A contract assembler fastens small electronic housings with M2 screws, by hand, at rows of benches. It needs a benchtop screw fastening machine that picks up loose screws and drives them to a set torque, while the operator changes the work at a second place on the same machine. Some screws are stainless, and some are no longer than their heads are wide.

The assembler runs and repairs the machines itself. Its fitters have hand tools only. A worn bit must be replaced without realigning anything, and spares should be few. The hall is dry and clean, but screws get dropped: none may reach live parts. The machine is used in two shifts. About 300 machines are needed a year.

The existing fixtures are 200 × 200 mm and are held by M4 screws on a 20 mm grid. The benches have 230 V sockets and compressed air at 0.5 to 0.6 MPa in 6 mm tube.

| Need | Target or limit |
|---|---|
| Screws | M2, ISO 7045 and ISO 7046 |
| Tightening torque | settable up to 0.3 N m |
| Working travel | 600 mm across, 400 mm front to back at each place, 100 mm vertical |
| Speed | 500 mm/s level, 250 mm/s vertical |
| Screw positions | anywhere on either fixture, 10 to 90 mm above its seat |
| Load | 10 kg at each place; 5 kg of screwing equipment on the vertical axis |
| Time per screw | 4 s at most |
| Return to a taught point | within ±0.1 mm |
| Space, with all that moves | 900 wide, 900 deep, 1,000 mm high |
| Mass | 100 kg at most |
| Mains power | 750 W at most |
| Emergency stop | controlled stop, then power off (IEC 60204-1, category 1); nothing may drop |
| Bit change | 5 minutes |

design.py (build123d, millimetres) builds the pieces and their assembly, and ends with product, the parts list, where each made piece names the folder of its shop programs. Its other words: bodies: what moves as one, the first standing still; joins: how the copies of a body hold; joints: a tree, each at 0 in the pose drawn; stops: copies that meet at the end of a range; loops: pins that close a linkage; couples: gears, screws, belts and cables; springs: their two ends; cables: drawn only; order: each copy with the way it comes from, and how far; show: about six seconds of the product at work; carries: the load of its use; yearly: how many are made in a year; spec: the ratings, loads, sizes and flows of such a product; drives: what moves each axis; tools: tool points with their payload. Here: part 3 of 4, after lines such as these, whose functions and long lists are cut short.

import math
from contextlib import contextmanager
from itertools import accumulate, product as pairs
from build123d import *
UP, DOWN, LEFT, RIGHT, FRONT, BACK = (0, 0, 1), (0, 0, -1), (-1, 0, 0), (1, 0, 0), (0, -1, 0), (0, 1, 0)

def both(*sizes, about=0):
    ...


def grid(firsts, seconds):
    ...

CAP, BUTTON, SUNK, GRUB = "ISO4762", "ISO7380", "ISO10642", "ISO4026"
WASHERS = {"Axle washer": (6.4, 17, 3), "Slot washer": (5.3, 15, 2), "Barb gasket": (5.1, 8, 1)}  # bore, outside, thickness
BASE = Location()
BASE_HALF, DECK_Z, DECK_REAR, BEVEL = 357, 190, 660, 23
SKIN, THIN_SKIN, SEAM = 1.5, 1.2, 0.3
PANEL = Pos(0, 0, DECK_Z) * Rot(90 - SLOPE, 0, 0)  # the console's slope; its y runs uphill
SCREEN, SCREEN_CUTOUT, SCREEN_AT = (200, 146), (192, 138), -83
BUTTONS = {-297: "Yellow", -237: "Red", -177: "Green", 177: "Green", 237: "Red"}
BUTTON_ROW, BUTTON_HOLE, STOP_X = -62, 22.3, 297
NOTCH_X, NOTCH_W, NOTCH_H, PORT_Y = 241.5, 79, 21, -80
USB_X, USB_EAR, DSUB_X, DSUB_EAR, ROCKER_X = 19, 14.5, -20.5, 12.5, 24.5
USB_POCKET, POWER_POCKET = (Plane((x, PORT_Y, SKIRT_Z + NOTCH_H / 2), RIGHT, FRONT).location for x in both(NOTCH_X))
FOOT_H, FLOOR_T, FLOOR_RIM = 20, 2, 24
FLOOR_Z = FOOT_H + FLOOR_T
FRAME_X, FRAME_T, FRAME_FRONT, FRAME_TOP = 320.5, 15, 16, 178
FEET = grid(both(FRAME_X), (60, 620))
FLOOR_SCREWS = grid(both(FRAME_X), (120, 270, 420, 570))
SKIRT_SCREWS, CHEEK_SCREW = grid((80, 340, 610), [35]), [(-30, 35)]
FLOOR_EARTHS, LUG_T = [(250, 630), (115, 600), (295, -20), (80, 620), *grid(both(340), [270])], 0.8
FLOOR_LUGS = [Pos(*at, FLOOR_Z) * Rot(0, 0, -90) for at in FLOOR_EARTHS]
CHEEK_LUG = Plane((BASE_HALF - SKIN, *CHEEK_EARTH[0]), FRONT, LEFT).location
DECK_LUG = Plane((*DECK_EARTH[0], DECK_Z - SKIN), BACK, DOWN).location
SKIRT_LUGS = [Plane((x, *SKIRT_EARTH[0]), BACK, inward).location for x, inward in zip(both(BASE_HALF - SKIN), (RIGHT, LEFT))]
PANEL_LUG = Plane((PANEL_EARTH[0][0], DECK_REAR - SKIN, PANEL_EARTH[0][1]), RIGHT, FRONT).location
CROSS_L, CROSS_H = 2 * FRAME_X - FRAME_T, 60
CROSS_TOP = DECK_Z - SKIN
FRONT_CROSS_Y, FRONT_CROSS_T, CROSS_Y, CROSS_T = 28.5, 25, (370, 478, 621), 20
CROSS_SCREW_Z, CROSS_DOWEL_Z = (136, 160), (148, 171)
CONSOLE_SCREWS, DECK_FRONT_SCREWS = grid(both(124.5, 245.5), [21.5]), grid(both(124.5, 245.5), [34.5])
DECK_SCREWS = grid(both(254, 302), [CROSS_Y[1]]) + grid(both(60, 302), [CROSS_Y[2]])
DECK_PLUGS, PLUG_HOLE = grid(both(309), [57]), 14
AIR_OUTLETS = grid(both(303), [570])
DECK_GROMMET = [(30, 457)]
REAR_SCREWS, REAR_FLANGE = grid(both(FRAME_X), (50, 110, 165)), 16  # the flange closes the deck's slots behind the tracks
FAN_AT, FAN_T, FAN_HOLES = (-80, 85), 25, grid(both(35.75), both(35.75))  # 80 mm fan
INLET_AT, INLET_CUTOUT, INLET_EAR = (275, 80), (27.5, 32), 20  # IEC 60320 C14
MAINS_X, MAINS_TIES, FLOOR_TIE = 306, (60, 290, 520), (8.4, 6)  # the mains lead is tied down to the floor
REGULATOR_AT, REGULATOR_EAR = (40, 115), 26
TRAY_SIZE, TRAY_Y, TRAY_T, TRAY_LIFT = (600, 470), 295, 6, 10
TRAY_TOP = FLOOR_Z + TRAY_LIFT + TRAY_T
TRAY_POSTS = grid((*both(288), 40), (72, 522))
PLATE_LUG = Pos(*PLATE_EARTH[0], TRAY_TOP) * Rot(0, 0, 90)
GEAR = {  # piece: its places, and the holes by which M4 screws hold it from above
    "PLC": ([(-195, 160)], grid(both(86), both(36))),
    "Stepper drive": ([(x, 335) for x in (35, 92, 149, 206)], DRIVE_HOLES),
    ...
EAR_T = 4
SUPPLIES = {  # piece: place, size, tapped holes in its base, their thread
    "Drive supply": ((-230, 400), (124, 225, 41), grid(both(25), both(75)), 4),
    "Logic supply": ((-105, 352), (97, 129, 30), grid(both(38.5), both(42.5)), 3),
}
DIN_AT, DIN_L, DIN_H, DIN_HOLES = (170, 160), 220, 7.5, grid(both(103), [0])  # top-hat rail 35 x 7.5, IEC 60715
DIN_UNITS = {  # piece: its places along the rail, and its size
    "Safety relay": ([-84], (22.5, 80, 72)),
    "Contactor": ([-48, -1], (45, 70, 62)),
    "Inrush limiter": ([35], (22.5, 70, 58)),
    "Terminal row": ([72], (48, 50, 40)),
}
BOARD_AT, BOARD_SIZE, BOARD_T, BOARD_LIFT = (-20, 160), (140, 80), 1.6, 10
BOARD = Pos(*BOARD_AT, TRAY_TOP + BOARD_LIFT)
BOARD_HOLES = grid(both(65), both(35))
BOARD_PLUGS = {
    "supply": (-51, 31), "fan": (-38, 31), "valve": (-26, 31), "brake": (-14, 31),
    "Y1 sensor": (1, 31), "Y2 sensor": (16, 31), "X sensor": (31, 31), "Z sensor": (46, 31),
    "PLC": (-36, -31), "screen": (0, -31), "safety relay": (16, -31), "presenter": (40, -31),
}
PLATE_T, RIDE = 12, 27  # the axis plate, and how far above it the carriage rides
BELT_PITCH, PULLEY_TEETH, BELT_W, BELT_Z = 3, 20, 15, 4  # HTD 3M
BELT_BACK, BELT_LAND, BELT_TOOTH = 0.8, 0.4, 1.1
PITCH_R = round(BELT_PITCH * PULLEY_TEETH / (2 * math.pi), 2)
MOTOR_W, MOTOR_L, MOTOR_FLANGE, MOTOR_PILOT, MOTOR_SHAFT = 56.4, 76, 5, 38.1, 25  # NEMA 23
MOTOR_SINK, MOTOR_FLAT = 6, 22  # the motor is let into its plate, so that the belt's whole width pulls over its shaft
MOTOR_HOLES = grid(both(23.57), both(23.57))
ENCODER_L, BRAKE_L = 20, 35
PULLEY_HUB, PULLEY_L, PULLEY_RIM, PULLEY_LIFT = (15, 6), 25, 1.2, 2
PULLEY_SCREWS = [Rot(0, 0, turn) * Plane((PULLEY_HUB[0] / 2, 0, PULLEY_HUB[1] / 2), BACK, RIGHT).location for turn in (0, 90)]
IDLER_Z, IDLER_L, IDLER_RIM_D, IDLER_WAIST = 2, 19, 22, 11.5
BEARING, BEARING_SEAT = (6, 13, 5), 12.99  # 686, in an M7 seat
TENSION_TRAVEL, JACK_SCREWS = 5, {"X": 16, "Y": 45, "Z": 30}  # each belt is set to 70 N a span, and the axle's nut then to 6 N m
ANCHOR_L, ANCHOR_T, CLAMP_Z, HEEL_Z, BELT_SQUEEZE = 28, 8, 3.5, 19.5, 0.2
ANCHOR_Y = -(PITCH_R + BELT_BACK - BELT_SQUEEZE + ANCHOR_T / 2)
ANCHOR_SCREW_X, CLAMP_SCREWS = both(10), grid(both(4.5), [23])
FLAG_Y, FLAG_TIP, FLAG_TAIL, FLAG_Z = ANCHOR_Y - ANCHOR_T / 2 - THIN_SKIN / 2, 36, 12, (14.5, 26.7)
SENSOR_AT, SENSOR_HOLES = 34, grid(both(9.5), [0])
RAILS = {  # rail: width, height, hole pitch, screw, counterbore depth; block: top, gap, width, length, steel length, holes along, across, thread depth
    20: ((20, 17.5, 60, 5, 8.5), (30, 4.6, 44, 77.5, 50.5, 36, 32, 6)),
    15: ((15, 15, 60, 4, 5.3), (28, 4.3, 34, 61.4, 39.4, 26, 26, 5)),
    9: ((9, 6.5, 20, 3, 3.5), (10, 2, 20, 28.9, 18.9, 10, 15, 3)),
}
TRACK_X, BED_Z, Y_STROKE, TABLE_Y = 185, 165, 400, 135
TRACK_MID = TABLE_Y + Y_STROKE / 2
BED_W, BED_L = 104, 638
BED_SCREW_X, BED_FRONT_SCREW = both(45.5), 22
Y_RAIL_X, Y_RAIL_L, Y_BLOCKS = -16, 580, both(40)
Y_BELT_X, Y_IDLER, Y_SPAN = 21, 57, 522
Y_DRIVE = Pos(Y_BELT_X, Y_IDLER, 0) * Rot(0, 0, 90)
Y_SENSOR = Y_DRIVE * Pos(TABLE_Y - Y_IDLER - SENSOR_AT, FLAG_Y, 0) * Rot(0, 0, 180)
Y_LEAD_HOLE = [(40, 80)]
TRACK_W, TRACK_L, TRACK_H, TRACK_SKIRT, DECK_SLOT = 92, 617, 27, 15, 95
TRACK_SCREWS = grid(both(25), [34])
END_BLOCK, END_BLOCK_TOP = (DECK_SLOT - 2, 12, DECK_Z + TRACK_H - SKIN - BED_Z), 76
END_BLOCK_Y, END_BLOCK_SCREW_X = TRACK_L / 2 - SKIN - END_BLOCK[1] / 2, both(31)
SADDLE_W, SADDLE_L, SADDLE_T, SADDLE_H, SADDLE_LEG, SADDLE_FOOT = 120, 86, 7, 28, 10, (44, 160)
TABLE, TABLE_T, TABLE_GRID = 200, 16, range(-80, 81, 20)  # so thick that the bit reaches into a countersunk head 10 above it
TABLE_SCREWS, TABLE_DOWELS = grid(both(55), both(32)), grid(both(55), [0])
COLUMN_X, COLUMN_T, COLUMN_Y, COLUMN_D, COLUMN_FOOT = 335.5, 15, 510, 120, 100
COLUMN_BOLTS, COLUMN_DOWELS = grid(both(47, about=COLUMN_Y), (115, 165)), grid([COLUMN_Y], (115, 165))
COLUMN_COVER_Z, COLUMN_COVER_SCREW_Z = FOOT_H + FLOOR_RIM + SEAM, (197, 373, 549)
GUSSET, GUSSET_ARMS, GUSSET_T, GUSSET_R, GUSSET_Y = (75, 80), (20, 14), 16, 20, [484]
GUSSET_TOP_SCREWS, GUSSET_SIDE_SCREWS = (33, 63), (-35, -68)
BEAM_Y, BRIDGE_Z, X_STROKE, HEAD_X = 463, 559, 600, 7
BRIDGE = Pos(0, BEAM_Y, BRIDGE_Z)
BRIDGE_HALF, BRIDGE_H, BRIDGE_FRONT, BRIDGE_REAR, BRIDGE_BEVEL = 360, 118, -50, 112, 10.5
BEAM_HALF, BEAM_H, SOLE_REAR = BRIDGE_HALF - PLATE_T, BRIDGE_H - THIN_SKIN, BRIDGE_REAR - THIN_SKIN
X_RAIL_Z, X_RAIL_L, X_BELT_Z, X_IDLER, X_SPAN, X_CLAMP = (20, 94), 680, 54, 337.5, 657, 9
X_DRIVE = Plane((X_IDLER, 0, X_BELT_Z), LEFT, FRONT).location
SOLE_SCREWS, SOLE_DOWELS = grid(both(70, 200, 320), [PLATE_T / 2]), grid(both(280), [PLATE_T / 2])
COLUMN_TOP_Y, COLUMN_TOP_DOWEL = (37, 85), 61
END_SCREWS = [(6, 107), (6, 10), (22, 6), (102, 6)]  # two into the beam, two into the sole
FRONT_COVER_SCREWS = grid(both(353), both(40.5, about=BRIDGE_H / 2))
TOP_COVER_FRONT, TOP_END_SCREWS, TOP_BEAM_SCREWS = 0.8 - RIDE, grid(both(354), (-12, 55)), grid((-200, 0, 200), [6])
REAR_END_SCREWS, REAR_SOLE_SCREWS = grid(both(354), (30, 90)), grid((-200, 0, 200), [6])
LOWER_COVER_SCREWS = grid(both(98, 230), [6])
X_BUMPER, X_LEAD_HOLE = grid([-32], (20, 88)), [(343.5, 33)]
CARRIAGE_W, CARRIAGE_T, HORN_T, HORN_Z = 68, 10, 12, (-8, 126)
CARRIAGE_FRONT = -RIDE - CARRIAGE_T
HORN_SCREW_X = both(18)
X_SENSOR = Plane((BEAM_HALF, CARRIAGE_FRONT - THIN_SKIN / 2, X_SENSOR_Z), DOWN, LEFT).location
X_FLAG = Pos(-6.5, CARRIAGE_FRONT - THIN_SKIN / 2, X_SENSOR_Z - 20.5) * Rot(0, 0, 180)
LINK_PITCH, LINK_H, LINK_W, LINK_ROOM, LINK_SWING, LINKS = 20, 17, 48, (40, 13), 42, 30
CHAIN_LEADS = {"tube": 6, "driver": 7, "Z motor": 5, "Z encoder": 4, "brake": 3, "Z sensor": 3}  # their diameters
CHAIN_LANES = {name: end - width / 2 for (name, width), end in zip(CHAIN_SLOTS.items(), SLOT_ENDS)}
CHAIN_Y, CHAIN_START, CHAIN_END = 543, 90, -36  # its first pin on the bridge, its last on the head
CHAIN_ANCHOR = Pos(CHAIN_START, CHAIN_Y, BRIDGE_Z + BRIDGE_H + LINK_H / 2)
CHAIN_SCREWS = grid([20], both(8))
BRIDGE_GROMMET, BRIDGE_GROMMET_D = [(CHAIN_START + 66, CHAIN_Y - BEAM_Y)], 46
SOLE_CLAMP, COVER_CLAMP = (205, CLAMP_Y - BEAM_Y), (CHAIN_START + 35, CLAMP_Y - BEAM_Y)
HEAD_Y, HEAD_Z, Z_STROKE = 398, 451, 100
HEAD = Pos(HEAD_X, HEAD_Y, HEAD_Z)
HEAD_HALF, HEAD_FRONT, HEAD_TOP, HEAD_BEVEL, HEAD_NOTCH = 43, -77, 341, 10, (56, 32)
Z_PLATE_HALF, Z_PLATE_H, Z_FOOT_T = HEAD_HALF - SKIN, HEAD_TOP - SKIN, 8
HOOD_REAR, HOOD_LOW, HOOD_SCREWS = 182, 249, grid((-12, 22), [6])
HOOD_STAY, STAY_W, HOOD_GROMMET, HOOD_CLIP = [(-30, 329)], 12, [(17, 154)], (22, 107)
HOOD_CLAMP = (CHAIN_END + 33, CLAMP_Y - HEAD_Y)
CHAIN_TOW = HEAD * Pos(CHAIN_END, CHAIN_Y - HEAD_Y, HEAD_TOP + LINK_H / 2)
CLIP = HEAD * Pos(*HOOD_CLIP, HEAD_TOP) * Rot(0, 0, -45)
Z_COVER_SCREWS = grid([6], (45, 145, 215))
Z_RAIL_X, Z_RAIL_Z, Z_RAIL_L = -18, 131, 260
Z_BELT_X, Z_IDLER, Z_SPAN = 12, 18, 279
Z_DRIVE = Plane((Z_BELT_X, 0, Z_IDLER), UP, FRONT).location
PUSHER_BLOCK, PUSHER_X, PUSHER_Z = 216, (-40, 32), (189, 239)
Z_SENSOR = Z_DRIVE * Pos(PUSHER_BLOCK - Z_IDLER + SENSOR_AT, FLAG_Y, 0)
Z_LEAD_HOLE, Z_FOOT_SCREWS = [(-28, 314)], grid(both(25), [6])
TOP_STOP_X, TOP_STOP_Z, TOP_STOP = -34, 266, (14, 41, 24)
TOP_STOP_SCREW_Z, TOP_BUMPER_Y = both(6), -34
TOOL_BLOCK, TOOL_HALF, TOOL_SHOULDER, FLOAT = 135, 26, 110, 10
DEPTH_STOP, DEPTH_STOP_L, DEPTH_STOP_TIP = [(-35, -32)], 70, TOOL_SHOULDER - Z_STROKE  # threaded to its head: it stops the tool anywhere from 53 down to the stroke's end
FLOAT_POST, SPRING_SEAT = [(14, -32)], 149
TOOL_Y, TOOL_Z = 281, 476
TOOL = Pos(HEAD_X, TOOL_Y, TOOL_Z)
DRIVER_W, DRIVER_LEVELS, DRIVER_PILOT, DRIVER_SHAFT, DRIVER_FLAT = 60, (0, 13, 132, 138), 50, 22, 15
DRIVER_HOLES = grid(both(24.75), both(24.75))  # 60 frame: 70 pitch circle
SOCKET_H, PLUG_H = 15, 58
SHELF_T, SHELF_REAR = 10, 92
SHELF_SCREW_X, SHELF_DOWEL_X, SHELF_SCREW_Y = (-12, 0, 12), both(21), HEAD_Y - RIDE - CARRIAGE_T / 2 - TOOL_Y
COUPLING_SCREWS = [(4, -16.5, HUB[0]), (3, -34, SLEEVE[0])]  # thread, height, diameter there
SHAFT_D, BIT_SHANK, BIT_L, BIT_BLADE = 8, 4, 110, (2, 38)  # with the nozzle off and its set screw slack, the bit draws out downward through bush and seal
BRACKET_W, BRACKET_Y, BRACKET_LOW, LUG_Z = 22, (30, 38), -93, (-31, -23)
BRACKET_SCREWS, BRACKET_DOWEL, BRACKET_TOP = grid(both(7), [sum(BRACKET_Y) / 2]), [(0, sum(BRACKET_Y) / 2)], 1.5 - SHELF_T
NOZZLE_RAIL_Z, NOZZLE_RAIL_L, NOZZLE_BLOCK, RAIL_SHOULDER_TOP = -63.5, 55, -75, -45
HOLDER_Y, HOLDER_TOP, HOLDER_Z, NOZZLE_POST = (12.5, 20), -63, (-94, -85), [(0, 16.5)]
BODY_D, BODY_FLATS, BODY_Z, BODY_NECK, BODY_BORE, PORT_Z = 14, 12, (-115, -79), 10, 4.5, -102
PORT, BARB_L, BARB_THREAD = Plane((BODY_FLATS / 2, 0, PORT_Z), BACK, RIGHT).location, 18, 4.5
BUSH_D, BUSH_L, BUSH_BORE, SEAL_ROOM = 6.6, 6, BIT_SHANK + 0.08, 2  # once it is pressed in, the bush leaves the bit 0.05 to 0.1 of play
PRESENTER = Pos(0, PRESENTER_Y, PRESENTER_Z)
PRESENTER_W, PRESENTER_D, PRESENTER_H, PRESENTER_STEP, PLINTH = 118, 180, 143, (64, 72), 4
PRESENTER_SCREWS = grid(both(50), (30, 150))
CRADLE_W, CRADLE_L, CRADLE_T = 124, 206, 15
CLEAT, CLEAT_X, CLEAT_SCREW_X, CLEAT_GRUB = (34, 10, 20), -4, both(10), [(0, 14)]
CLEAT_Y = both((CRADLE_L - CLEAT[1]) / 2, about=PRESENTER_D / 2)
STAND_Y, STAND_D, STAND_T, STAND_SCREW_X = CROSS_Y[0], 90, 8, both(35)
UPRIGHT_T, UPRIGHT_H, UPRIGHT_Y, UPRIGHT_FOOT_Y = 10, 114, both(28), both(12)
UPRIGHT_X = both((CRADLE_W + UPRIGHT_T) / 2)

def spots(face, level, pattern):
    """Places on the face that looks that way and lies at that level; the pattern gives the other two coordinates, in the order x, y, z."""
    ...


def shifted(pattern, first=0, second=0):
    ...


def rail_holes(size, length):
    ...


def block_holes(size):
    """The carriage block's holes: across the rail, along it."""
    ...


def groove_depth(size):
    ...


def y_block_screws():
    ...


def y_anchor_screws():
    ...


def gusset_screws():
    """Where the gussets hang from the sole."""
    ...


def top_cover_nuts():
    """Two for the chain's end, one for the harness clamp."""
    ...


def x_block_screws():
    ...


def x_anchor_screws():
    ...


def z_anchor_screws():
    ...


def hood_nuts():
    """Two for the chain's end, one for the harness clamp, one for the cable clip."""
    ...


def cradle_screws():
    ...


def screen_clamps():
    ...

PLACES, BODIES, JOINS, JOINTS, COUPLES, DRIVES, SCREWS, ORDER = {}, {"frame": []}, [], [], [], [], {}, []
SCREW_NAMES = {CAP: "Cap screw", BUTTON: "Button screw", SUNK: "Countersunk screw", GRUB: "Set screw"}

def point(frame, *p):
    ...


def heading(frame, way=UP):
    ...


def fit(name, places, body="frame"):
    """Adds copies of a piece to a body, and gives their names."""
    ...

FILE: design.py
def put(copies, way=None, travel=40, **joined):
    """One step of the order; press=[copy] and the like join the copies to that one."""
    ORDER.append({"put": copies, "from": list(way), "travel": travel} if way else {"put": copies})
    JOINS.extend([copy, other[0], kind] for kind, other in joined.items() for copy in copies)
    return copies


def insert(name, places, body="frame", travel=30, **joined):
    """Copies that each come in along their own z."""
    ways = {}
    for place in places:
        ways.setdefault(tuple(heading(place)), []).append(place)
    return [copy for way, same in ways.items() for copy in put(fit(name, same, body), way, travel, **joined)]


def screws(kind, m, length, frame, places, body="frame"):
    name = f"{SCREW_NAMES[kind]} M{m}x{length}"
    SCREWS[name] = {"bought": f"{kind} M{m}x{length}", "finish": "stainless steel"}
    return insert(name, [frame * p for p in places], body, length + 2)


def washers(name, frame, places, body="frame"):
    """Lays washers down, and gives the places on top of them."""
    insert(name, [frame * p for p in places], body)
    return [frame * p * Pos(0, 0, WASHERS[name][2]) for p in places]


@contextmanager
def group(name, way, travel):
    """What is put inside is built aside, and then goes in as one."""
    first = len(ORDER)
    yield
    ORDER[first:] = [{"group": name, "steps": ORDER[first:]}]
    put(["@" + name], way, travel)


def slide(name, on, moves, at, axis, stroke, **more):
    JOINTS.append({"name": name, "type": "slide", "on": on, "moves": moves, "at": at, "axis": list(axis), "range": stroke, **more})


def hinge(name, on, frame, **more):
    JOINTS.append({"name": name, "type": "hinge", "on": on, "moves": name, "at": point(frame), "axis": heading(frame), **more})


def sideways(half, pattern):
    return spots(LEFT, -half, pattern) + spots(RIGHT, half, pattern)


def lay_rail(name, frame, size, length, screw_l, body="frame"):
    width, height, pitch, m, sink = RAILS[size][0]
    insert(name, [frame], body)
    screws(CAP, m, screw_l, frame, spots(UP, height - sink, grid(rail_holes(size, length), [0])), body)


def build_belt_drive(axis, drive, span, reach, clamp_at, on, moved, flag=None, brake=False):
    """Motor, pulley, idler, belt and clamp of one axis. The carriage goes 60 mm a turn."""
    rotor, idler, out, behind = axis + " rotor", axis + " idler", heading(drive), heading(drive, DOWN)
    motor = drive * Pos(span, 0, MOTOR_SINK - PLATE_T) * Rot(0, 0, -90 if brake else 0)
    tail, kind = motor * Pos(0, 0, -MOTOR_L), "Z motor" if brake else "Motor"
    with group(axis + " motor", behind, 45):
        unit = fit(kind, motor, on) + fit(kind + " shaft", motor, rotor)
        if brake:
            unit += fit("Z motor brake", tail, on)
            tail *= Pos(0, 0, -BRAKE_L)
        put(unit + fit(kind + " encoder", tail, on))
        pulley = insert("Pulley", [motor * Pos(0, 0, PULLEY_LIFT)], rotor)
        on_flat, on_round = PULLEY_SCREWS
        screws(GRUB, 4, 4, motor * Pos(0, 0, PULLEY_LIFT), [on_flat, on_round * Pos(0, 0, 0.5)], rotor)
    screws(CAP, 4, 12, motor, spots(DOWN, -MOTOR_FLANGE, MOTOR_HOLES), on)
    with group(axis + " idler set", out, 30):
        wheel = put(fit("Idler", drive * Pos(0, 0, IDLER_Z), idler))
        for z, way in ((IDLER_Z, behind), (IDLER_Z + IDLER_L - BEARING[2], out)):
            rings = put(fit("Bearing outer ring", drive * Pos(0, 0, z), idler) + fit("Bearing inner ring", drive * Pos(0, 0, z), on), way, 15)
            JOINS.append([rings[0], wheel[0], "press"])
            if way == behind:
                insert("Bearing spacer", [drive * Pos(0, 0, z + BEARING[2])], on)
        put(fit("Idler axle", drive, on), behind, 30)
        screws(BUTTON, 4, 8, drive, [Pos(0, 0, IDLER_Z + IDLER_L)], on)
    belt = insert(axis[0] + " belt", [drive], on)
    screws(CAP, 4, JACK_SCREWS[axis[0]], drive, spots(LEFT, -reach, [(0, -PLATE_T / 2)]), on)
    insert("Axle nut", washers("Axle washer", drive, spots(DOWN, -PLATE_T, [(0, 0)]), on), on)
    clamp = drive * Pos(clamp_at, 0, 0)
    jaw = insert("Belt jaw", [clamp * Pos(0, BELT_LAND - PITCH_R, 0)], moved)
    insert("Belt anchor", [clamp * Pos(0, ANCHOR_Y, 0)], moved)
    if flag:
        insert("Flag", [clamp * Pos(0, FLAG_Y, 0) * flag], moved)
    screws(BUTTON, 3, 14, clamp, spots(FRONT, ANCHOR_Y - ANCHOR_T / 2 - (THIN_SKIN if flag else 0), CLAMP_SCREWS), moved)
    hinge(rotor, on, motor)
    hinge(idler, on, drive * Pos(0, 0, IDLER_Z))
    sense = Vector(heading(drive, RIGHT)).dot(Vector(next(j["axis"] for j in JOINTS if j["name"] == axis)))
    COUPLES.append({"follows": rotor, "drive": axis, "ratio": sense * 360 / (BELT_PITCH * PULLEY_TEETH), "between": pulley + jaw, "belt": belt[0]})
    COUPLES.append({"follows": idler, "drive": rotor, "between": wheel + pulley, "belt": belt[0]})
    # Half of the motor's 1.9 N m holding torque gives 99 N at the pitch radius, less the belt's losses; the belt's working pull sets the peak.
    DRIVES.append({"joint": axis, "by": unit[:2], "rated": 95, "peak": 135, "speed": 250 if brake else 500, "brake": brake})


def fit_sensor(frame, body="frame"):
    insert("Home sensor", [frame], body)
    screws(CAP, 3, 8, frame, spots(UP, 3, SENSOR_HOLES), body)


def fit_clip(name, frame, body="frame", cushioned=True):
    put(fit(name, frame, body) + (fit("Clamp cushion", frame, body) if cushioned else []), heading(frame), 30)
    screws(BUTTON, 3, 6, frame, [Pos(0, 0, 2)], body)


def fit_earth(lug, sheet):
    put(fit("Earth stud", lug * Pos(0, 0, -SKIN)), heading(lug, DOWN), 15, press=sheet)
    insert("Earth lug", [lug], travel=15)
    insert("Earth nut", [lug * Pos(0, 0, LUG_T)], travel=15)


def on_plate(at):
    return Pos(*at, TRAY_TOP)


def build_base_frame():
    floor = put(fit("Floor", Pos(0, 0, FOOT_H)))
    insert("Clinch nut M4", sideways(SKIN + FLOOR_T - BASE_HALF, SKIRT_SCREWS + CHEEK_SCREW) + spots(DOWN, FOOT_H, FLOOR_EARTHS), travel=8, press=floor)
    with group("frame set", UP, FRAME_TOP):
        bars = put(fit("Front cross member", Pos(0, FRONT_CROSS_Y, CROSS_TOP)) + fit("Cross member", [Pos(0, y, CROSS_TOP) for y in CROSS_Y]))
        for hand in (LEFT, RIGHT):
            for bar, y in zip(bars, (FRONT_CROSS_Y, *CROSS_Y)):
                insert("Dowel 6x20", spots(hand, hand[0] * (CROSS_L / 2 - 11), grid([y], CROSS_DOWEL_Z)), press=[bar])
            put(fit("Frame side", Pos(hand[0] * FRAME_X, 0, 0)), hand)
        screws(CAP, 6, 30, BASE, sideways(FRAME_X + FRAME_T / 2, grid((FRONT_CROSS_Y, *CROSS_Y), CROSS_SCREW_Z)))
    screws(BUTTON, 5, 12, BASE, spots(DOWN, FOOT_H, FLOOR_SCREWS))
    insert("Foot", spots(DOWN, FOOT_H, FEET))
    insert("Earth lug", FLOOR_LUGS)
    screws(BUTTON, 4, 6, BASE, [lug * Pos(0, 0, LUG_T) for lug in FLOOR_LUGS])
    insert("Plate standoff", spots(UP, FLOOR_Z, TRAY_POSTS))
    screws(BUTTON, 4, 6, BASE, spots(DOWN, FOOT_H, TRAY_POSTS))


def build_electrics():
    """The plate slides in under the cross members. With console and rear panel off, its six screws are at hand and it comes out the same way."""
    with group("electrics", FRONT, TRAY_Y + TRAY_SIZE[1] / 2 - PORT_Y):
        put(fit("Electric plate", on_plate((0, 0))))
        for name, (at, size, pattern, m) in SUPPLIES.items():
            insert(name, [on_plate(at)])
            screws(BUTTON, m, 10, on_plate(at), spots(DOWN, -TRAY_T, pattern))
        for name, (units, pattern) in GEAR.items():
            insert(name, [on_plate(at) for at in units], travel=100)
            screws(CAP, 4, 10, BASE, [on_plate(at) * p for at in units for p in spots(UP, EAR_T, pattern)])
        rail = insert("Top-hat rail", [on_plate(DIN_AT)])
        screws(BUTTON, 4, 6, on_plate(DIN_AT), spots(UP, 1, DIN_HOLES))
        for name, (xs, size) in DIN_UNITS.items():
            insert(name, [on_plate(DIN_AT) * Pos(x, 0, DIN_H) for x in xs], snap=rail)
        insert("Board standoff", [on_plate(at) for at in shifted(BOARD_HOLES, *BOARD_AT)])
        insert("Interface board", [BOARD])
        screws(BUTTON, 3, 6, BOARD, spots(UP, BOARD_T, BOARD_HOLES))
        insert("Earth lug", [PLATE_LUG])
        screws(BUTTON, 4, 6, PLATE_LUG, [Pos(0, 0, LUG_T)])
    screws(CAP, 4, 10, BASE, spots(UP, TRAY_TOP, TRAY_POSTS))
    for y in MAINS_TIES:
        tie = fit("Floor tie", Plane((MAINS_X, y, FLOOR_Z + FLOOR_TIE[1] - FLOOR_TIE[0] / 2), UP, BACK).location)
        ORDER.append({"put": tie, "in_place": "tied"})
        JOINS.append([tie[0], "Floor-1", "tie"])


def build_y_unit(axis, bed, table):
    slide(axis, "frame", table, point(bed, Y_RAIL_X, TABLE_Y, RIDE), BACK, [0, Y_STROKE])
    rail = bed * Pos(Y_RAIL_X, TRACK_MID, -groove_depth(20)) * Rot(0, 0, 90)
    with group(axis + " unit", UP, 150):
        put(fit("Y bed", bed))
        lay_rail("Y rail", rail, 20, Y_RAIL_L, 16)
        put(fit("Y block", [rail * Pos(TABLE_Y + y - TRACK_MID, 0, 0) for y in Y_BLOCKS], table), FRONT, 200)
        fit_sensor(bed * Y_SENSOR)
        build_belt_drive(axis, bed * Y_DRIVE, Y_SPAN, Y_IDLER - TRACK_MID + BED_L / 2, TABLE_Y - Y_IDLER, "frame", table, flag=Rot(0, 0, 0))
        insert("End block", [bed * Pos(0, TRACK_MID, 0) * Rot(0, 0, turn) * Pos(0, -END_BLOCK_Y, 0) for turn in (0, 180)])
        screws(CAP, 4, 16, bed, spots(DOWN, 4 - PLATE_T, grid(END_BLOCK_SCREW_X, both(END_BLOCK_Y, about=TRACK_MID))))
        for way, y in zip((BACK, FRONT), both(END_BLOCK_Y - END_BLOCK[1] / 2, about=TRACK_MID)):
            insert("Bumper", [bed * p for p in spots(way, y, [(Y_RAIL_X, RIDE + SADDLE_T / 2)])], travel=11)
    screws(CAP, 5, 16, bed, spots(UP, -5, grid(BED_SCREW_X, (BED_FRONT_SCREW, *CROSS_Y))))


def build_columns_and_deck():
    for hand, side in zip((LEFT, RIGHT), ("Frame side-1", "Frame side-2")):
        insert("Dowel 6x20", spots(hand, hand[0] * (FRAME_X + FRAME_T / 2 - 11), COLUMN_DOWELS), press=[side])
        put(fit("Column", Pos(hand[0] * COLUMN_X, 0, 0)), hand)
    screws(CAP, 8, 30, BASE, sideways(COLUMN_X + COLUMN_T / 2, COLUMN_BOLTS))
    with group("middle deck set", UP, 40):
        deck = put(fit("Middle deck", BASE))
        fit_earth(DECK_LUG, deck)
        insert("Deck grommet", spots(UP, DECK_Z, DECK_GROMMET), snap=deck)
    for name, plug, outlet, lug in zip(("Left deck", "Right deck"), DECK_PLUGS, AIR_OUTLETS, SKIRT_LUGS):
        with group(name.lower() + " set", UP, BRIDGE_Z):
            deck = put(fit(name, BASE))
            fit_earth(lug, deck)
            insert("Hole plug", spots(UP, DECK_Z, [plug]), snap=deck)
            insert("Outlet plug", spots(UP, DECK_Z, [outlet]), press=insert("Air outlet", spots(UP, DECK_Z, [outlet])))  # the collet grips it
            insert("Brass nut", spots(DOWN, DECK_Z - SKIN, [outlet]))
    screws(BUTTON, 4, 8, BASE, spots(UP, DECK_Z, DECK_FRONT_SCREWS + DECK_SCREWS) + sideways(BASE_HALF, SKIRT_SCREWS))

def build_table(bed, table):
    saddle = bed * Pos(0, TABLE_Y, RIDE)
    legs = insert("Saddle", [saddle], table)
    screws(CAP, 5, 12, saddle, spots(UP, SADDLE_T, y_block_screws()), table)
    screws(CAP, 4, 16, saddle, spots(UP, SADDLE_T, y_anchor_screws()), table)
    insert("Dowel 4x14", [saddle * p for p in spots(UP, SADDLE_H - 7, TABLE_DOWELS)], table, press=legs)
    insert("Track cover", [bed * Pos(0, TRACK_MID, DECK_Z + TRACK_H - BED_Z)], travel=50)
    for way, y in zip((FRONT, BACK), both(TRACK_L / 2, about=TRACK_MID)):
        screws(BUTTON, 4, 8, bed, spots(way, y, TRACK_SCREWS))
    insert("Table", [saddle * Pos(0, 0, SADDLE_H)], table)
    screws(SUNK, 5, 25, saddle, spots(UP, SADDLE_H + TABLE_T, TABLE_SCREWS), table)


def build_console():
    with group("console", FRONT, 150):
        console = put(fit("Console", BASE))
        for name, place in (("Left cheek", BASE), ("Right cheek", BASE), ("USB pocket", USB_POCKET), ("Power pocket", POWER_POCKET)):
            put(fit(name, place), DOWN, 180, weld=console)
        fit_earth(CHEEK_LUG, ["Right cheek-1"])
        for name, pocket, xs, ear in (("USB socket", USB_POCKET, both(USB_X), USB_EAR), ("Debug socket", POWER_POCKET, [DSUB_X], DSUB_EAR)):
            put(fit(name, [pocket * Pos(x, 0, 0) for x in xs]), BACK)
            screws(BUTTON, 3, 6, pocket, spots(UP, 0, [(x + dx, 0) for x in xs for dx in both(ear)]))
        rocker = put(fit("Rocker housing", POWER_POCKET * Pos(ROCKER_X, 0, 0)) + fit("Rocker", POWER_POCKET * Pos(ROCKER_X, 0, 0)), FRONT)
        JOINS.append([rocker[0], "Power pocket-1", "snap"])
        screen, out = PANEL * Pos(0, SCREEN_AT, 0), heading(PANEL)
        case = put(fit("Screen case", screen) + fit("Screen glass", screen * Pos(0, -1, 4)), out)
        for x, y in screen_clamps():
            clamp = screen * Pos(x, y, 0) * Rot(0, 0, 0 if y > 0 else 180)
            put(fit("Screen clamp", clamp), heading(clamp, BACK), 4, clamp=case)
        for x, colour in BUTTONS.items():
            put(fit(colour + " button", PANEL * Pos(x, BUTTON_ROW, 0)) + fit(colour + " lens", PANEL * Pos(x, BUTTON_ROW, 0)), out, 45)
        stop = PANEL * Pos(STOP_X, BUTTON_ROW, 0)
        collar = put(fit("Stop collar", stop) + fit("Stop mushroom", stop), out)
        insert("Panel nut", [PANEL * p for p in spots(DOWN, -SKIN, grid((*BUTTONS, STOP_X), [BUTTON_ROW]))], travel=40)
        put(fit("Stop contacts", stop), heading(PANEL, DOWN), 20, clamp=collar)
    screws(BUTTON, 4, 8, BASE, spots(UP, DECK_Z, CONSOLE_SCREWS) + sideways(BASE_HALF, CHEEK_SCREW))


def build_rear_panel():
    inside, inlet_ears = DECK_REAR - SKIN, shifted(grid(both(INLET_EAR), [0]), *INLET_AT)
    with group("rear panel", BACK, 50):
        panel = put(fit("Rear panel", Pos(0, DECK_REAR, 0)))
        insert("Clinch nut M3", spots(FRONT, inside, inlet_ears), press=panel)
        insert("Mains inlet", spots(BACK, DECK_REAR, [INLET_AT]))
        screws(CAP, 3, 8, BASE, spots(BACK, DECK_REAR + 3, inlet_ears))
        fit_earth(PANEL_LUG, panel)
        insert("Fan", spots(FRONT, inside, [FAN_AT]))
        screws(BUTTON, 4, 35, BASE, spots(BACK, DECK_REAR, shifted(FAN_HOLES, *FAN_AT)))
        insert("Fan nut", spots(FRONT, inside - FAN_T, shifted(FAN_HOLES, *FAN_AT)))
        insert("Regulator", [p * Rot(0, 0, 180) for p in spots(BACK, DECK_REAR, [REGULATOR_AT])])
        screws(BUTTON, 4, 8, BASE, spots(FRONT, inside, shifted(grid(both(REGULATOR_EAR), [0]), *REGULATOR_AT)))
    screws(BUTTON, 4, 8, BASE, spots(BACK, DECK_REAR, REAR_SCREWS))


def build_bridge():
    slide("X", "frame", "head", point(BRIDGE, HEAD_X, -RIDE, X_BELT_Z), RIGHT, both(X_STROKE / 2, about=-HEAD_X))
    for x, column in zip(both(COLUMN_X), ("Column-1", "Column-2")):
        insert("Dowel 6x20", [BRIDGE * Pos(x, COLUMN_TOP_DOWEL, -11)], press=[column])
    with group("sole set", UP, 30):
        insert("Dowel 6x20", [BRIDGE * p for p in spots(FRONT, PLATE_T + 11, SOLE_DOWELS)], press=put(fit("Sole", BRIDGE)))
    screws(CAP, 6, 25, BRIDGE, spots(UP, PLATE_T, grid(both(COLUMN_X), COLUMN_TOP_Y)))
    fit_clip("Harness clamp", BRIDGE * Pos(*SOLE_CLAMP, PLATE_T))
    put(fit("Gusset", [Pos(0, y, BRIDGE_Z) * Rot(0, 0, turn) * Pos(COLUMN_T / 2 - COLUMN_X, 0, 0) for y in GUSSET_Y for turn in (0, 180)]), DOWN)
    screws(CAP, 5, 20, BRIDGE, spots(UP, PLATE_T, gusset_screws()))
    screws(CAP, 5, 25, BASE, sideways(COLUMN_X + COLUMN_T / 2, shifted(grid(GUSSET_Y, GUSSET_SIDE_SCREWS), 0, BRIDGE_Z)))
    for hand, turn in ((LEFT, 180), (RIGHT, 0)):
        put(fit("Column cover", Pos(hand[0] * COLUMN_X, COLUMN_Y, 0) * Rot(0, 0, turn)), hand)
    for way, y in zip((FRONT, BACK), both(COLUMN_D / 2, about=COLUMN_Y)):
        screws(BUTTON, 4, 8, BASE, spots(way, y, grid(both(COLUMN_X), COLUMN_COVER_SCREW_Z)))
    rails, carriage = [BRIDGE * p for p in spots(FRONT, groove_depth(15), grid([0], X_RAIL_Z))], BRIDGE * Pos(HEAD_X, 0, 0)
    with group("X unit", FRONT, 130):
        put(fit("Beam", BRIDGE))
        put(fit("Lower cover", BRIDGE), DOWN)
        screws(BUTTON, 4, 8, BRIDGE, spots(DOWN, -THIN_SKIN, LOWER_COVER_SCREWS))
        for rail in rails:
            lay_rail("X rail", rail, 15, X_RAIL_L, 20)
        build_belt_drive("X", BRIDGE * X_DRIVE, X_SPAN, BEAM_HALF - X_IDLER, X_IDLER - HEAD_X - X_CLAMP, "frame", "head")
        put(fit("X block", [rail * Pos(HEAD_X, 0, 0) for rail in rails], "head"), RIGHT, X_RAIL_L / 2 + 40)
        horns = put(fit("X carriage", carriage, "head"), FRONT)
        screws(CAP, 4, 10, carriage, spots(FRONT, CARRIAGE_FRONT + 4, x_block_screws()), "head")
        screws(CAP, 4, 14, carriage, spots(FRONT, CARRIAGE_FRONT + 4, x_anchor_screws()), "head")
        put(fit("Flag", carriage * X_FLAG, "head"), FRONT)
        screws(CAP, 3, 8, carriage * X_FLAG, spots(BACK, THIN_SKIN / 2, CLAMP_SCREWS), "head")
        insert("Dowel 4x14", [carriage * p for p in spots(FRONT, HEAD_Y + PLATE_T - BEAM_Y + 7, grid([0], HORN_Z))], "head", press=horns)
    screws(CAP, 5, 16, BRIDGE, spots(FRONT, 5, SOLE_SCREWS))
    for name, hand, inward in (("Left end", LEFT, RIGHT), ("Right end", RIGHT, LEFT)):
        with group(name.lower() + " set", hand, 40):
            put(fit(name, BRIDGE * Pos(hand[0] * BEAM_HALF, 0, 0)))
            insert("Bumper", [BRIDGE * p for p in spots(inward, hand[0] * BEAM_HALF, X_BUMPER)])
            if hand == RIGHT:
                fit_sensor(BRIDGE * X_SENSOR)
    screws(CAP, 5, 16, BRIDGE, sideways(BRIDGE_HALF - 5, END_SCREWS))
    put(fit("Front cover", BRIDGE * Pos(0, BRIDGE_FRONT, 0)), FRONT)
    screws(BUTTON, 4, 8, BRIDGE, spots(FRONT, BRIDGE_FRONT, FRONT_COVER_SCREWS))
    with group("top cover set", UP, 130):
        cover = put(fit("Top cover", BRIDGE))
        insert("Clinch nut M3", [BRIDGE * p for p in spots(DOWN, BEAM_H, top_cover_nuts())], press=cover)
        insert("Bridge grommet", [BRIDGE * p for p in spots(UP, BRIDGE_H, BRIDGE_GROMMET)], snap=cover)
        fit_clip("Harness clamp", BRIDGE * Pos(*COVER_CLAMP, BRIDGE_H))
    put(fit("Rear cover", BRIDGE * Pos(0, BRIDGE_REAR, 0)), BACK)
    screws(BUTTON, 4, 8, BRIDGE, spots(UP, BRIDGE_H, TOP_END_SCREWS + TOP_BEAM_SCREWS) + spots(BACK, BRIDGE_REAR, REAR_END_SCREWS + REAR_SOLE_SCREWS))


def build_z_unit():
    slide("Z", "head", "pusher", point(HEAD, Z_RAIL_X, -RIDE, PUSHER_BLOCK), DOWN, [0, Z_STROKE], after=head_at(TRACK_X - HEAD_X))  # over the presenter the controller stops it at the screw
    slide("driver float", "pusher", "tool", point(HEAD, *FLOAT_POST[0], PUSHER_BLOCK), UP, [0, FLOAT], after={"Z": FLOAT})
    rail = HEAD * Plane((Z_RAIL_X, groove_depth(15), Z_RAIL_Z), UP, FRONT).location
    with group("Z unit", FRONT, 200):
        put(fit("Z plate", HEAD, "head"))
        lay_rail("Z rail", rail, 15, Z_RAIL_L, 20, "head")
        for z, body in ((TOOL_BLOCK, "tool"), (PUSHER_BLOCK, "pusher")):
            put(fit("Z block", rail * Pos(z - Z_RAIL_Z, 0, 0), body), UP, Z_RAIL_L)
        put(fit("Z foot", HEAD, "head"), DOWN)
        screws(CAP, 4, 16, HEAD, spots(DOWN, -Z_FOOT_T, Z_FOOT_SCREWS), "head")
        insert("Lock nut", [HEAD * p for p in spots(DOWN, -Z_FOOT_T, DEPTH_STOP)], "head")
        insert("Hexagon bolt", [HEAD * p for p in spots(DOWN, DEPTH_STOP_TIP - DEPTH_STOP_L, DEPTH_STOP)], "head")
        fit_sensor(HEAD * Z_SENSOR, "head")
        build_belt_drive("Z", HEAD * Z_DRIVE, Z_SPAN, Z_IDLER + Z_FOOT_T, PUSHER_BLOCK - Z_IDLER, "head", "pusher", flag=Rot(0, 0, 180), brake=True)
        for name, z, body in (("Tool plate", TOOL_BLOCK, "tool"), ("Pusher", PUSHER_BLOCK, "pusher")):
            put(fit(name, HEAD, body), FRONT)
            screws(CAP, 4, 14, HEAD, spots(FRONT, CARRIAGE_FRONT, shifted(block_holes(15), Z_RAIL_X, z)), body)
        screws(CAP, 4, 16, HEAD, spots(FRONT, CARRIAGE_FRONT, z_anchor_screws()), "pusher")
        put(fit("Driver spring", HEAD * Pos(*FLOAT_POST[0], SPRING_SEAT), "tool"), FRONT)
        insert("Driver post", [HEAD * Pos(*FLOAT_POST[0], SPRING_SEAT)], "tool", 110)
        stop = HEAD * Pos(TOP_STOP_X, 0, TOP_STOP_Z)
        with group("top stop set", FRONT, 50):
            put(fit("Top stop", stop, "head"))
            insert("Bumper", [stop * p for p in spots(DOWN, -TOP_STOP[2] / 2, [(0, TOP_BUMPER_Y)])], "head")
        screws(CAP, 4, 20, stop, spots(BACK, PLATE_T, grid([0], TOP_STOP_SCREW_Z)), "head")
        put(fit("Hood stay", HEAD * Pos(HOOD_STAY[0][0], PLATE_T, HOOD_STAY[0][1]), "head"), BACK)
        screws(CAP, 4, 20, HEAD, spots(FRONT, 0, HOOD_STAY), "head")
        build_tool()
    screws(CAP, 5, 35, BRIDGE * Pos(HEAD_X, 0, 0), spots(BACK, -RIDE, grid(HORN_SCREW_X, HORN_Z)), "head")


def build_tool():
    def lock(m, z, d):
        screws(GRUB, m, m + 1, TOOL, spots(RIGHT, d / 2, [(0, z)]), "spindle")

    on_shaft, on_bit = COUPLING_SCREWS
    slide("nozzle float", "tool", "nozzle", point(TOOL, 0, HOLDER_Y[1], NOZZLE_BLOCK), UP, [0, FLOAT])
    hinge("spindle", "tool", TOOL * Rot(180, 0, 0))
    rail, post = TOOL * Plane((0, BRACKET_Y[0], NOZZLE_RAIL_Z), UP, FRONT).location, TOOL * Pos(*NOZZLE_POST[0], HOLDER_TOP)
    insert("Dowel 4x14", [TOOL * p for p in spots(DOWN, 7, grid(SHELF_DOWEL_X, [SHELF_SCREW_Y]))], "tool", press=["Tool plate-1"])
    with group("nozzle slide", DOWN, 60):
        insert("Dowel 4x14", [TOOL * p for p in spots(UP, BRACKET_TOP - 7, BRACKET_DOWEL)], "tool", press=put(fit("Nozzle bracket", TOOL, "tool")))
        lay_rail("Nozzle rail", rail, 9, NOZZLE_RAIL_L, 8, "tool")
        put(fit("Nozzle block", rail * Pos(NOZZLE_BLOCK - NOZZLE_RAIL_Z, 0, 0), "nozzle"), DOWN)
        put(fit("Nozzle holder", TOOL, "nozzle"), FRONT)
        screws(BUTTON, 3, 10, TOOL, spots(FRONT, HOLDER_Y[0], shifted(block_holes(9), 0, NOZZLE_BLOCK)), "nozzle")
        put(fit("Nozzle spring", post, "nozzle"), FRONT)
        insert("Nozzle post", [post], "nozzle", 60)
        insert("Brass nut", [TOOL * Pos(0, 0, HOLDER_Z[1])], "nozzle", 8)
        insert("Shelf", [TOOL], "tool")
        screws(CAP, 4, 14, TOOL, spots(UP, -4, BRACKET_SCREWS), "tool")
    screws(CAP, 5, 20, TOOL, spots(DOWN, -SHELF_T, grid(SHELF_SCREW_X, [SHELF_SCREW_Y])), "tool")
    top = TOOL * Pos(0, 0, DRIVER_LEVELS[-1])
    with group("driver", UP, BIT_L + 30):
        driver = fit("Driver housing", TOOL, "tool") + fit("Driver shaft", TOOL * Rot(180, 0, 0), "spindle")
        socket = fit("Driver socket", top, "tool")
        put(driver + socket + fit("Driver flange", TOOL, "tool") + fit("Driver cap", TOOL, "tool"))
        put(fit("Coupling", TOOL, "spindle"), DOWN)
        lock(*on_shaft)
    screws(CAP, 4, 20, TOOL, spots(DOWN, -SHELF_T, DRIVER_HOLES), "tool")
    put(fit("Bit", TOOL * Pos(0, 0, -DRIVER_SHAFT), "spindle"), DOWN, BIT_L)
    lock(*on_bit)
    with group("vacuum chamber", DOWN, 60):
        body = put(fit("Nozzle body", TOOL, "nozzle"))
        insert("Bit seal", [TOOL * Pos(0, 0, BODY_Z[1] - BUSH_L - SEAL_ROOM / 2)], "nozzle")
        insert("Guide bush", [TOOL * Pos(0, 0, BODY_Z[1])], "nozzle", press=body)
        insert("Hose barb", washers("Barb gasket", TOOL, [PORT], "nozzle"), "nozzle")
    put(fit("Nozzle", TOOL * Pos(0, 0, BODY_Z[0]), "nozzle"), DOWN)
    insert("Driver plug", [top * Pos(0, 0, SOCKET_H)], "tool", press=socket)  # the coupling ring locks it
    # These are the motor's torques; the amplifier stops it at the screw's, 0.35 N m at most with this bit.
    DRIVES.append({"joint": "spindle", "by": driver, "rated": 0.6, "peak": 1.9, "speed": 6000, "brake": False})


def build_head_covers():
    insert("Z cover", [HEAD], "head", HEAD_TOP + 20)
    screws(BUTTON, 4, 8, HEAD, sideways(HEAD_HALF, Z_COVER_SCREWS), "head")
    with group("hood set", UP, 110):
        hood = put(fit("Hood", HEAD, "head"))
        insert("Clinch nut M3", [HEAD * p for p in spots(DOWN, Z_PLATE_H, hood_nuts())], "head", press=hood)
        insert("Hood grommet", [HEAD * p for p in spots(UP, HEAD_TOP, HOOD_GROMMET)], "head", snap=hood)
        fit_clip("Cable clip", CLIP, "head", cushioned=False)
        fit_clip("Harness clamp", HEAD * Pos(*HOOD_CLAMP, HEAD_TOP), "head")
    screws(BUTTON, 4, 8, HEAD, spots(UP, HEAD_TOP, HOOD_SCREWS) + spots(BACK, HOOD_REAR, HOOD_STAY), "head")


def chain_turns(x):
    """How far each pin of the drag chain is bent with the head at x: it runs in a half circle from the bridge up to the hood."""
    run, rise = HEAD_X + CHAIN_END + x - CHAIN_START, HEAD_Z + HEAD_TOP - BRIDGE_Z - BRIDGE_H
    start, count = LINKS / 2, 9
    for _ in range(60):
        slopes = [math.pi * min(max((k - start) / count, 0), 1) for k in range(LINKS)]
        start -= (run / LINK_PITCH + sum(map(math.cos, slopes))) / 2
        count *= rise / LINK_PITCH / sum(map(math.sin, slopes))
    return [math.degrees(b - a) for a, b in zip([0] + slopes, slopes)]


def head_at(x):
    return {"X": x, **{link: round(turn - drawn, 3) for link, turn, drawn in zip(CHAIN, chain_turns(x), chain_turns(0))}}


def build_chain():
    insert("Fixed chain end", [CHAIN_ANCHOR])
    screws(SUNK, 3, 8, CHAIN_ANCHOR, spots(UP, -6, CHAIN_SCREWS))
    insert("Moving chain end", [CHAIN_TOW], "head")
    screws(SUNK, 3, 8, CHAIN_TOW, spots(UP, -6, CHAIN_SCREWS), "head")
    pin, before = CHAIN_ANCHOR * Rot(0, 180, 0), "frame"
    for link, turn in zip(CHAIN, chain_turns(0)):
        pin *= Rot(0, turn, 0)
        ORDER.append({"put": fit("Chain link", pin, link), "in_place": "opened"})  # its cheeks snap over the last link's pins
        hinge(link, before, pin * Rot(-90, 0, 0), range=[-turn, LINK_SWING - turn], limp=True)
        pin, before = pin * Pos(LINK_PITCH, 0, 0), link


def build_presenter():
    stand = Pos(0, STAND_Y, DECK_Z)
    with group("stand", FRONT, 150):
        put(fit("Stand foot", stand))
        insert("Upright", [stand * Pos(x, 0, STAND_T) for x in UPRIGHT_X])
        screws(CAP, 4, 10, stand, spots(DOWN, 4, grid(UPRIGHT_X, UPRIGHT_FOOT_Y)))
    screws(CAP, 6, 20, stand, spots(UP, STAND_T, grid(STAND_SCREW_X, [0])))
    step_y, step_z = PRESENTER_STEP
    keypad = spots(FRONT, step_y, [(30, 117)])[0]
    with group("presenter", UP, 120):
        put(fit("Cradle", PRESENTER))
        unit = {
            "case": [Pos()], "plinth": [Pos()], "station": [Pos()], "lid": [Pos(0, 0, PRESENTER_H)], "eye": [Pos(x, 10, step_z) for x in both(27.5)],
            "keypad": [keypad], "display": [keypad * Pos(0, 7, 0)], "key": [keypad * Pos(x, -9, 1) for x in (-14, -3, 13)],
            "lamp": [keypad * Pos(5, -9, 1)], "screw": spots(FRONT, 0, grid((-27.5, 0, 27.5), [21])),
        }
        put([copy for name, places in unit.items() for copy in fit("Presenter " + name, [PRESENTER * p for p in places])], UP)
        screws(CAP, 4, 25, PRESENTER, spots(DOWN, -CRADLE_T, PRESENTER_SCREWS))
        for y, turn in zip(CLEAT_Y, (0, 180)):
            cleat = PRESENTER * Pos(CLEAT_X, y, 0) * Rot(0, 0, turn)
            insert("Cleat", [cleat])
            screws(CAP, 3, 25, cleat, spots(UP, CLEAT[2] - 3, grid(CLEAT_SCREW_X, [0])))
            screws(GRUB, 4, 12, cleat, spots(FRONT, 1 - CLEAT[1] / 2, CLEAT_GRUB))
    screws(CAP, 5, 20, BASE, washers("Slot washer", PRESENTER, sideways(CRADLE_W / 2 + UPRIGHT_T, cradle_screws())))


TRACKS = {"Y1": (Pos(-TRACK_X, 0, BED_Z), "left table"), "Y2": (Pos(TRACK_X, 0, BED_Z), "right table")}
CHAIN = [f"chain link {k + 1}" for k in range(LINKS)]


def build_machine():
    build_base_frame()
    for axis, track in TRACKS.items():
        build_y_unit(axis, *track)
    build_electrics()
    build_columns_and_deck()
    for track in TRACKS.values():
        build_table(*track)
    build_presenter()
    build_bridge()
    build_z_unit()
    build_head_covers()
    build_chain()
    build_console()
    build_rear_panel()


# ======== Cables and tubes
# They go in before the covers that hide them, and are tied into bundles there; each is drawn on its own

CABLES = []
BEND = 3.3  # radius of every bend, in diameters
GREY, BLACK, EARTH, GREEN, AIR, CLEAR = "grey plastic", "black rubber", "green-yellow plastic", "#45a524 plastic", "#2a62c8 plastic", "#dfe3e6 plastic"
DUCT_LANES = {"X sensor": 499, "X motor": 504, "X encoder": 509.5, "tube": 516, "driver": 523, "Z motor": 529.5, "Z encoder": 534.5, "brake": 538.5, "Z sensor": 542}
DUCT_X, DUCT_LOW, DUCT_HIGH = 349.3, 76, 598
TIES = [
    ("head", Plane((60, 497, 803), (-1, 1, 9), (4, -5, 1)).location),
    ("head", Plane((76, 470, 822), (10, 1, -2), (1, -2, 4)).location),
    ("tool", Plane((53, 288, 807), (5, 0, -2), (-2, 0, -5)).location),
]
CREST = Plane((73, 410, 860), (10, -1, 0), (-1, -10, -3)).location  # the arch holds the slack for the whole Z stroke, even if it comes to lie on the Z cover
PLUG_TIE = Pos(HEAD_X, TOOL_Y, 682) * Rot(0, 0, -72) * Pos(6.3, 0, 0)
FILTER = Plane((23, 266.5, 744), z_dir=(-10, 0, -51)).location


def bent(body, d, *corners):
    """Points and directions along straight runs with round corners."""
    points = [Vector(*c) for c in corners]
    ways = [(b - a).normalized() for a, b in zip(points, points[1:])]
    stations = [(points[0], ways[0])]
    for corner, before, after in zip(points[1:], ways, ways[1:]):
        reach = BEND * d * math.tan(math.radians(before.get_angle(after)) / 2)
        stations += [(corner - before * reach, before), (corner + after * reach, after)]
    return [[body, point(Pos(p)), [round(c, 4) for c in way]] for p, way in stations + [(points[-1], ways[-1])]]


def station(body, frame, way=UP):
    return [[body, point(frame), heading(frame, way)]]


def cable(d, finish, through):
    CABLES.append({"d": d, "finish": finish, "through": through})


def lead(d, finish, *corners):
    cable(d, finish, bent("frame", d, *corners))


def rising(terminal, level, d):
    """From a terminal, which is a point and the way out of it, to the level at which the lead crosses the base."""
    at, way = terminal
    out = Vector(*at) + Vector(*way) * (BEND + 1) * d * (2 if way[2] < 0 else 1)
    return [at, (*at[:2], level)] if tuple(way) == UP else [at, tuple(out), (out.X, out.Y, level)]


def jumper(d, finish, first, second, level):
    lead(d, finish, *rising(first, level, d), *rising(second, level, d)[::-1])


def terminal(name, x, y, z, way=UP, copy=0):
    return point(PLACES[name][copy], x, y, z), heading(PLACES[name][copy], way)


def board_plug(name):
    return point(BOARD, *BOARD_PLUGS[name], BOARD_T), UP


def plc_terminal(k, row):
    return terminal("PLC", 8 * k, 38 * row[1], 31)


def supply_terminal(name, k):
    return terminal(name, 9.5 * k, 4 - SUPPLIES[name][1][1] / 2, 23, FRONT)


def din_terminal(name, x, row, copy=0):
    width, length, height = DIN_UNITS[name][1]
    return terminal(name, x, row[1] * (length / 2 - 6), 0.65 * height, copy=copy)


def drive_plug(axis, row, upper):
    name, copy = ("Servo amplifier", 0) if axis == "spindle" else ("Stepper drive", ("Y1", "X", "Z", "Y2").index(axis))
    return terminal(name, -8, 67 * row[1], 57 if upper else 25, row, copy)


def wire_power():
    inlet, rocker, mains = terminal("Mains inlet", 0, 0, -24)[0], point(POWER_POCKET, ROCKER_X, 0, -20), terminal("Mains filter", 32, 0, 15)[0]
    x, y, z = rocker
    lead(6, BLACK, inlet, (inlet[0], 600, inlet[2]), (MAINS_X, 560, FLOOR_Z + 3), (MAINS_X, 20, FLOOR_Z + 3), (x + 4, -25, z), (x + 4, y, z))
    lead(6, BLACK, (x - 4, y, z), (x - 4, 30, z), (60, *mains[1:]), mains)
    for name, y in (("Drive supply", -8), ("Logic supply", 8)):
        jumper(5, BLACK, terminal("Mains filter", -32, y, 15, LEFT), supply_terminal(name, -2), 104)
    jumper(5, BLACK, supply_terminal("Drive supply", 2), din_terminal("Contactor", -14, BACK), 124)
    jumper(5, BLACK, din_terminal("Contactor", -14, FRONT), din_terminal("Contactor", -14, FRONT, 1), 106)
    jumper(5, BLACK, din_terminal("Contactor", -14, BACK, 1), din_terminal("Inrush limiter", 0, BACK), 124)
    jumper(5, BLACK, din_terminal("Inrush limiter", 0, FRONT), din_terminal("Terminal row", 0, FRONT), 106)
    jumper(4, BLACK, supply_terminal("Logic supply", 2), board_plug("supply"), 90)
    for k, axis in enumerate(("Y1", "X", "Z", "Y2", "spindle")):
        jumper(4, BLACK, din_terminal("Terminal row", 7 * k - 14, BACK), drive_plug(axis, FRONT, False), 110 + k)
        jumper(4, GREY, plc_terminal(2 * k - 1, BACK), drive_plug(axis, FRONT, True), 130 + 4 * k)
    jumper(3, GREY, board_plug("safety relay"), din_terminal("Safety relay", -7, FRONT), 104)
    for copy, x, level in ((0, 7, 111), (1, -7, 116)):  # each holds the cores of a coil and of its mirror contact
        jumper(3, GREY, din_terminal("Safety relay", x, BACK), din_terminal("Contactor", 14, BACK, copy), level)
    jumper(3, GREY, board_plug("valve"), terminal("Solenoid valve", -5, 0, 58), 118)
    jumper(3, GREY, terminal("Ejector", 0, -18, 45), plc_terminal(-3, BACK), 112)
    (x, y, z), fan = board_plug("fan")[0], terminal("Fan", -25, 36, FAN_T)[0]
    for dx, finish in zip(both(1.25), ("red plastic", BLACK)):
        lead(1.5, finish, (x + dx, y, z), (x + dx, y, fan[2]), (fan[0] + dx, 600, fan[2]), (fan[0] + dx, *fan[1:]))
    socket, hole = point(PRESENTER, DECK_GROMMET[0][0], PRESENTER_D, 28), DECK_GROMMET[0]
    lead(4, BLACK, *rising(board_plug("presenter"), 118, 4), (*hole, 118), (*hole, socket[2]), socket)


def wire_earth():
    """From the inlet to the floor and the rear panel, and from the floor to the electric plate, the console and the three decks."""

    def leaving(lug):
        return [point(lug, x, 0, 2) for x in (16, 32)]

    earth, main, panel = terminal("Mains inlet", -8, 8, -24)[0], leaving(FLOOR_LUGS[0]), leaving(PANEL_LUG)[0]
    lead(2.5, EARTH, *main, (earth[0], main[1][1], earth[2]), earth)
    lead(2.5, EARTH, earth, (earth[0], 620, earth[2]), (earth[0], 620, panel[2]), (earth[0], *panel[1:]), panel)
    for first, second in zip(FLOOR_LUGS[1:], (PLATE_LUG, CHEEK_LUG, DECK_LUG, *SKIRT_LUGS)):
        lead(2.5, EARTH, *leaving(first), *leaving(second)[::-1])


def wire_console():
    def forward(d, source, target, level):
        at, way = source
        out = Vector(*at) + Vector(*way) * 4 * d
        lead(d, GREY, at, tuple(out), *rising(target, level, d)[::-1])

    for k, x in enumerate(BUTTONS):
        forward(3, (point(PANEL, x, BUTTON_ROW, -37), heading(PANEL, DOWN)), plc_terminal(k - 7, FRONT), 100 + k)
    forward(3, terminal("Stop contacts", -10, 0, -47, DOWN), din_terminal("Safety relay", 7, FRONT), 116)
    forward(3, terminal("Yellow button", 5, 0, -37, DOWN), din_terminal("Safety relay", 0, FRONT), 114)
    forward(3, terminal("Screen case", 20, 0, -26, DOWN), board_plug("screen"), 90)
    forward(4, terminal("Screen case", -60, 0, -26, DOWN), plc_terminal(3, FRONT), 90)
    jumper(5, GREY, board_plug("PLC"), plc_terminal(6, FRONT), 92)
    jumper(4, GREY, terminal("USB socket", 0, 0, -24, DOWN), terminal("PLC", -40, -45, 12, FRONT), 78)
    usb, screen = terminal("USB socket", 0, 0, -24, copy=1)[0], PLACES["Screen case"][0] * Pos(-80, -35, -26)
    lead(4, GREY, usb, (usb[0], -10, usb[2]), point(screen, 0, 0, -30), point(screen))
    debug, port = terminal("Debug socket", 0, 0, -24)[0], terminal("Servo amplifier", 6, -59, 10)[0]
    lead(4, GREY, debug, (debug[0], 0, debug[2]), (285, 70, port[2]), (285, 200, port[2]), (port[0], 240, port[2]), port)


def wire_tracks():
    for copy, (axis, (bed, table)) in enumerate(TRACKS.items()):
        for d, upper, name, z in ((5, True, "Motor", 8 - MOTOR_L), (4, False, "Motor encoder", -ENCODER_L / 2)):
            start, end = drive_plug(axis, BACK, upper)[0], terminal(name, -MOTOR_W / 2 - 3, 0, z, copy=copy)[0]
            lead(d, BLACK, start, (start[0], 450, start[2]), (end[0], 485, end[2]), end)
        sensor, hole = point(bed * Y_SENSOR, 3.2, 0, 10), point(bed, *Y_LEAD_HOLE[0], 10)
        lead(3, GREY, sensor, hole, (*hole[:2], 135), *rising(board_plug(axis + " sensor"), 135, 3)[::-1])


def pipe_air():
    supply, manifold = terminal("Regulator", 0, 0, -10)[0], PLACES["Air manifold"][0] * Pos(0, 0, 18)
    lead(6, AIR, supply, (supply[0], 600, supply[2]), point(manifold, 0, 50, 0), point(manifold, 0, 19, 0))
    lead(6, AIR, point(manifold, 0, -19, 0), terminal("Solenoid valve", 0, 32, 18)[0])
    lead(6, AIR, terminal("Solenoid valve", 0, -32, 18)[0], terminal("Ejector", 0, 40, 18)[0])
    for hand, (x, y) in zip(both(1), AIR_OUTLETS):
        turn = point(manifold, hand * 130, 25, 0)
        lead(6, AIR, point(manifold, hand * 19, 0, 0), point(manifold, hand * 90, 0, 0), turn, (x, *turn[1:]), (x, y, 100), (x, y, DECK_Z - 14))


def up_the_column(name, *start):
    """From the base through the frame's window and the right column's duct."""
    y, (x, _, z) = DUCT_LANES[name], start[-1]
    return [*start, (x, y - 80, z), (x, y - 35, DUCT_LOW), (x, y, DUCT_LOW), (DUCT_X, y, DUCT_LOW), (DUCT_X, y, DUCT_HIGH)]


def through_chain(name, d, *start):
    """On along the bridge and through every link, as far as the chain's end on the hood."""
    lane, riser, low = CHAIN_LANES[name], BRIDGE_GROMMET[0][0] + 4, BRIDGE_Z + PLATE_T + LINK_H / 2
    x, y, z = point(CHAIN_ANCHOR, LINK_PITCH / 2, lane, 0)
    bridge = [(300, DUCT_LANES[name], DUCT_HIGH), (SOLE_CLAMP[0] + 20, y, low), (riser, y, low), (riser, y, z), (x, y, z)]
    links = [s for link, place in zip(CHAIN, PLACES["Chain link"]) for s in station(link, place * Pos(LINK_PITCH / 2, lane, 0), RIGHT)]
    return bent("frame", d, *up_the_column(name, *start), *bridge) + links


def from_board(name):
    x, y, z = board_plug(name)[0]
    return (x, y, z), (x, y, 122), (5 + x / 8, 260, 122)

def wire_bridge_and_head():
    for d, upper, part, z in ((5, True, "motor", 8 - MOTOR_L), (4, False, "encoder", -ENCODER_L / 2)):
        end = terminal("Motor" if upper else "Motor encoder", -MOTOR_W / 2 - 3, 0, z, copy=2)[0]
        lead(d, BLACK, *up_the_column("X " + part, drive_plug("X", BACK, upper)[0]), (-150, DUCT_LANES["X " + part], DUCT_HIGH), (-250, *end[1:]), end)
    (x, z), sensor = X_LEAD_HOLE[0], point(BRIDGE * X_SENSOR, 3.2, 5, 4.5)
    duct, y = up_the_column("X sensor", *from_board("X sensor"))[:-1], DUCT_LANES["X sensor"]
    through_beam = [(x, y, BRIDGE_Z + 15), (x, y, BRIDGE_Z + z), (x, BEAM_Y - 5, BRIDGE_Z + z), (x, BEAM_Y - 20, BRIDGE_Z + z - 4.5)]
    lead(3, GREY, *duct, (DUCT_X, y, BRIDGE_Z - 3), *through_beam, (*sensor[:2], through_beam[-1][2]), sensor)

    def into_hood(name, finish, start, level, *rest):
        d = CHAIN_LEADS[name]
        y, z, x = CHAIN_Y - HEAD_Y + CHAIN_LANES[name], HEAD_TOP + LINK_H / 2, HOOD_GROMMET[0][0] + d - 3
        corners = [(CHAIN_END + LINK_PITCH / 2, y, z), (x, y, z), (x, y, level), (rest[0][0], y, level), *rest]
        cable(d, finish, through_chain(name, d, *start) + bent("head", d, *[point(HEAD, *c) for c in corners]))

    axis_z, plug_x, tail = Z_IDLER + Z_SPAN, Z_BELT_X - MOTOR_W / 2 - 3, PLATE_T - MOTOR_SINK + MOTOR_L
    for name, start, level, y in (
        ("Z motor", drive_plug("Z", BACK, True)[:1], 270, tail - 8),
        ("Z encoder", drive_plug("Z", BACK, False)[:1], 280, tail + BRAKE_L + ENCODER_L / 2),
        ("brake", from_board("brake"), 308, tail + BRAKE_L / 2),
    ):
        into_hood(name, BLACK, start, level, (-37, y, axis_z), (plug_x, y, axis_z))
    (x, z), sensor = Z_LEAD_HOLE[0], point(Z_SENSOR, 3.2, 0, 10)
    into_hood("Z sensor", GREY, from_board("Z sensor"), z, (x, sensor[1], z), (*sensor[:2], z), sensor)
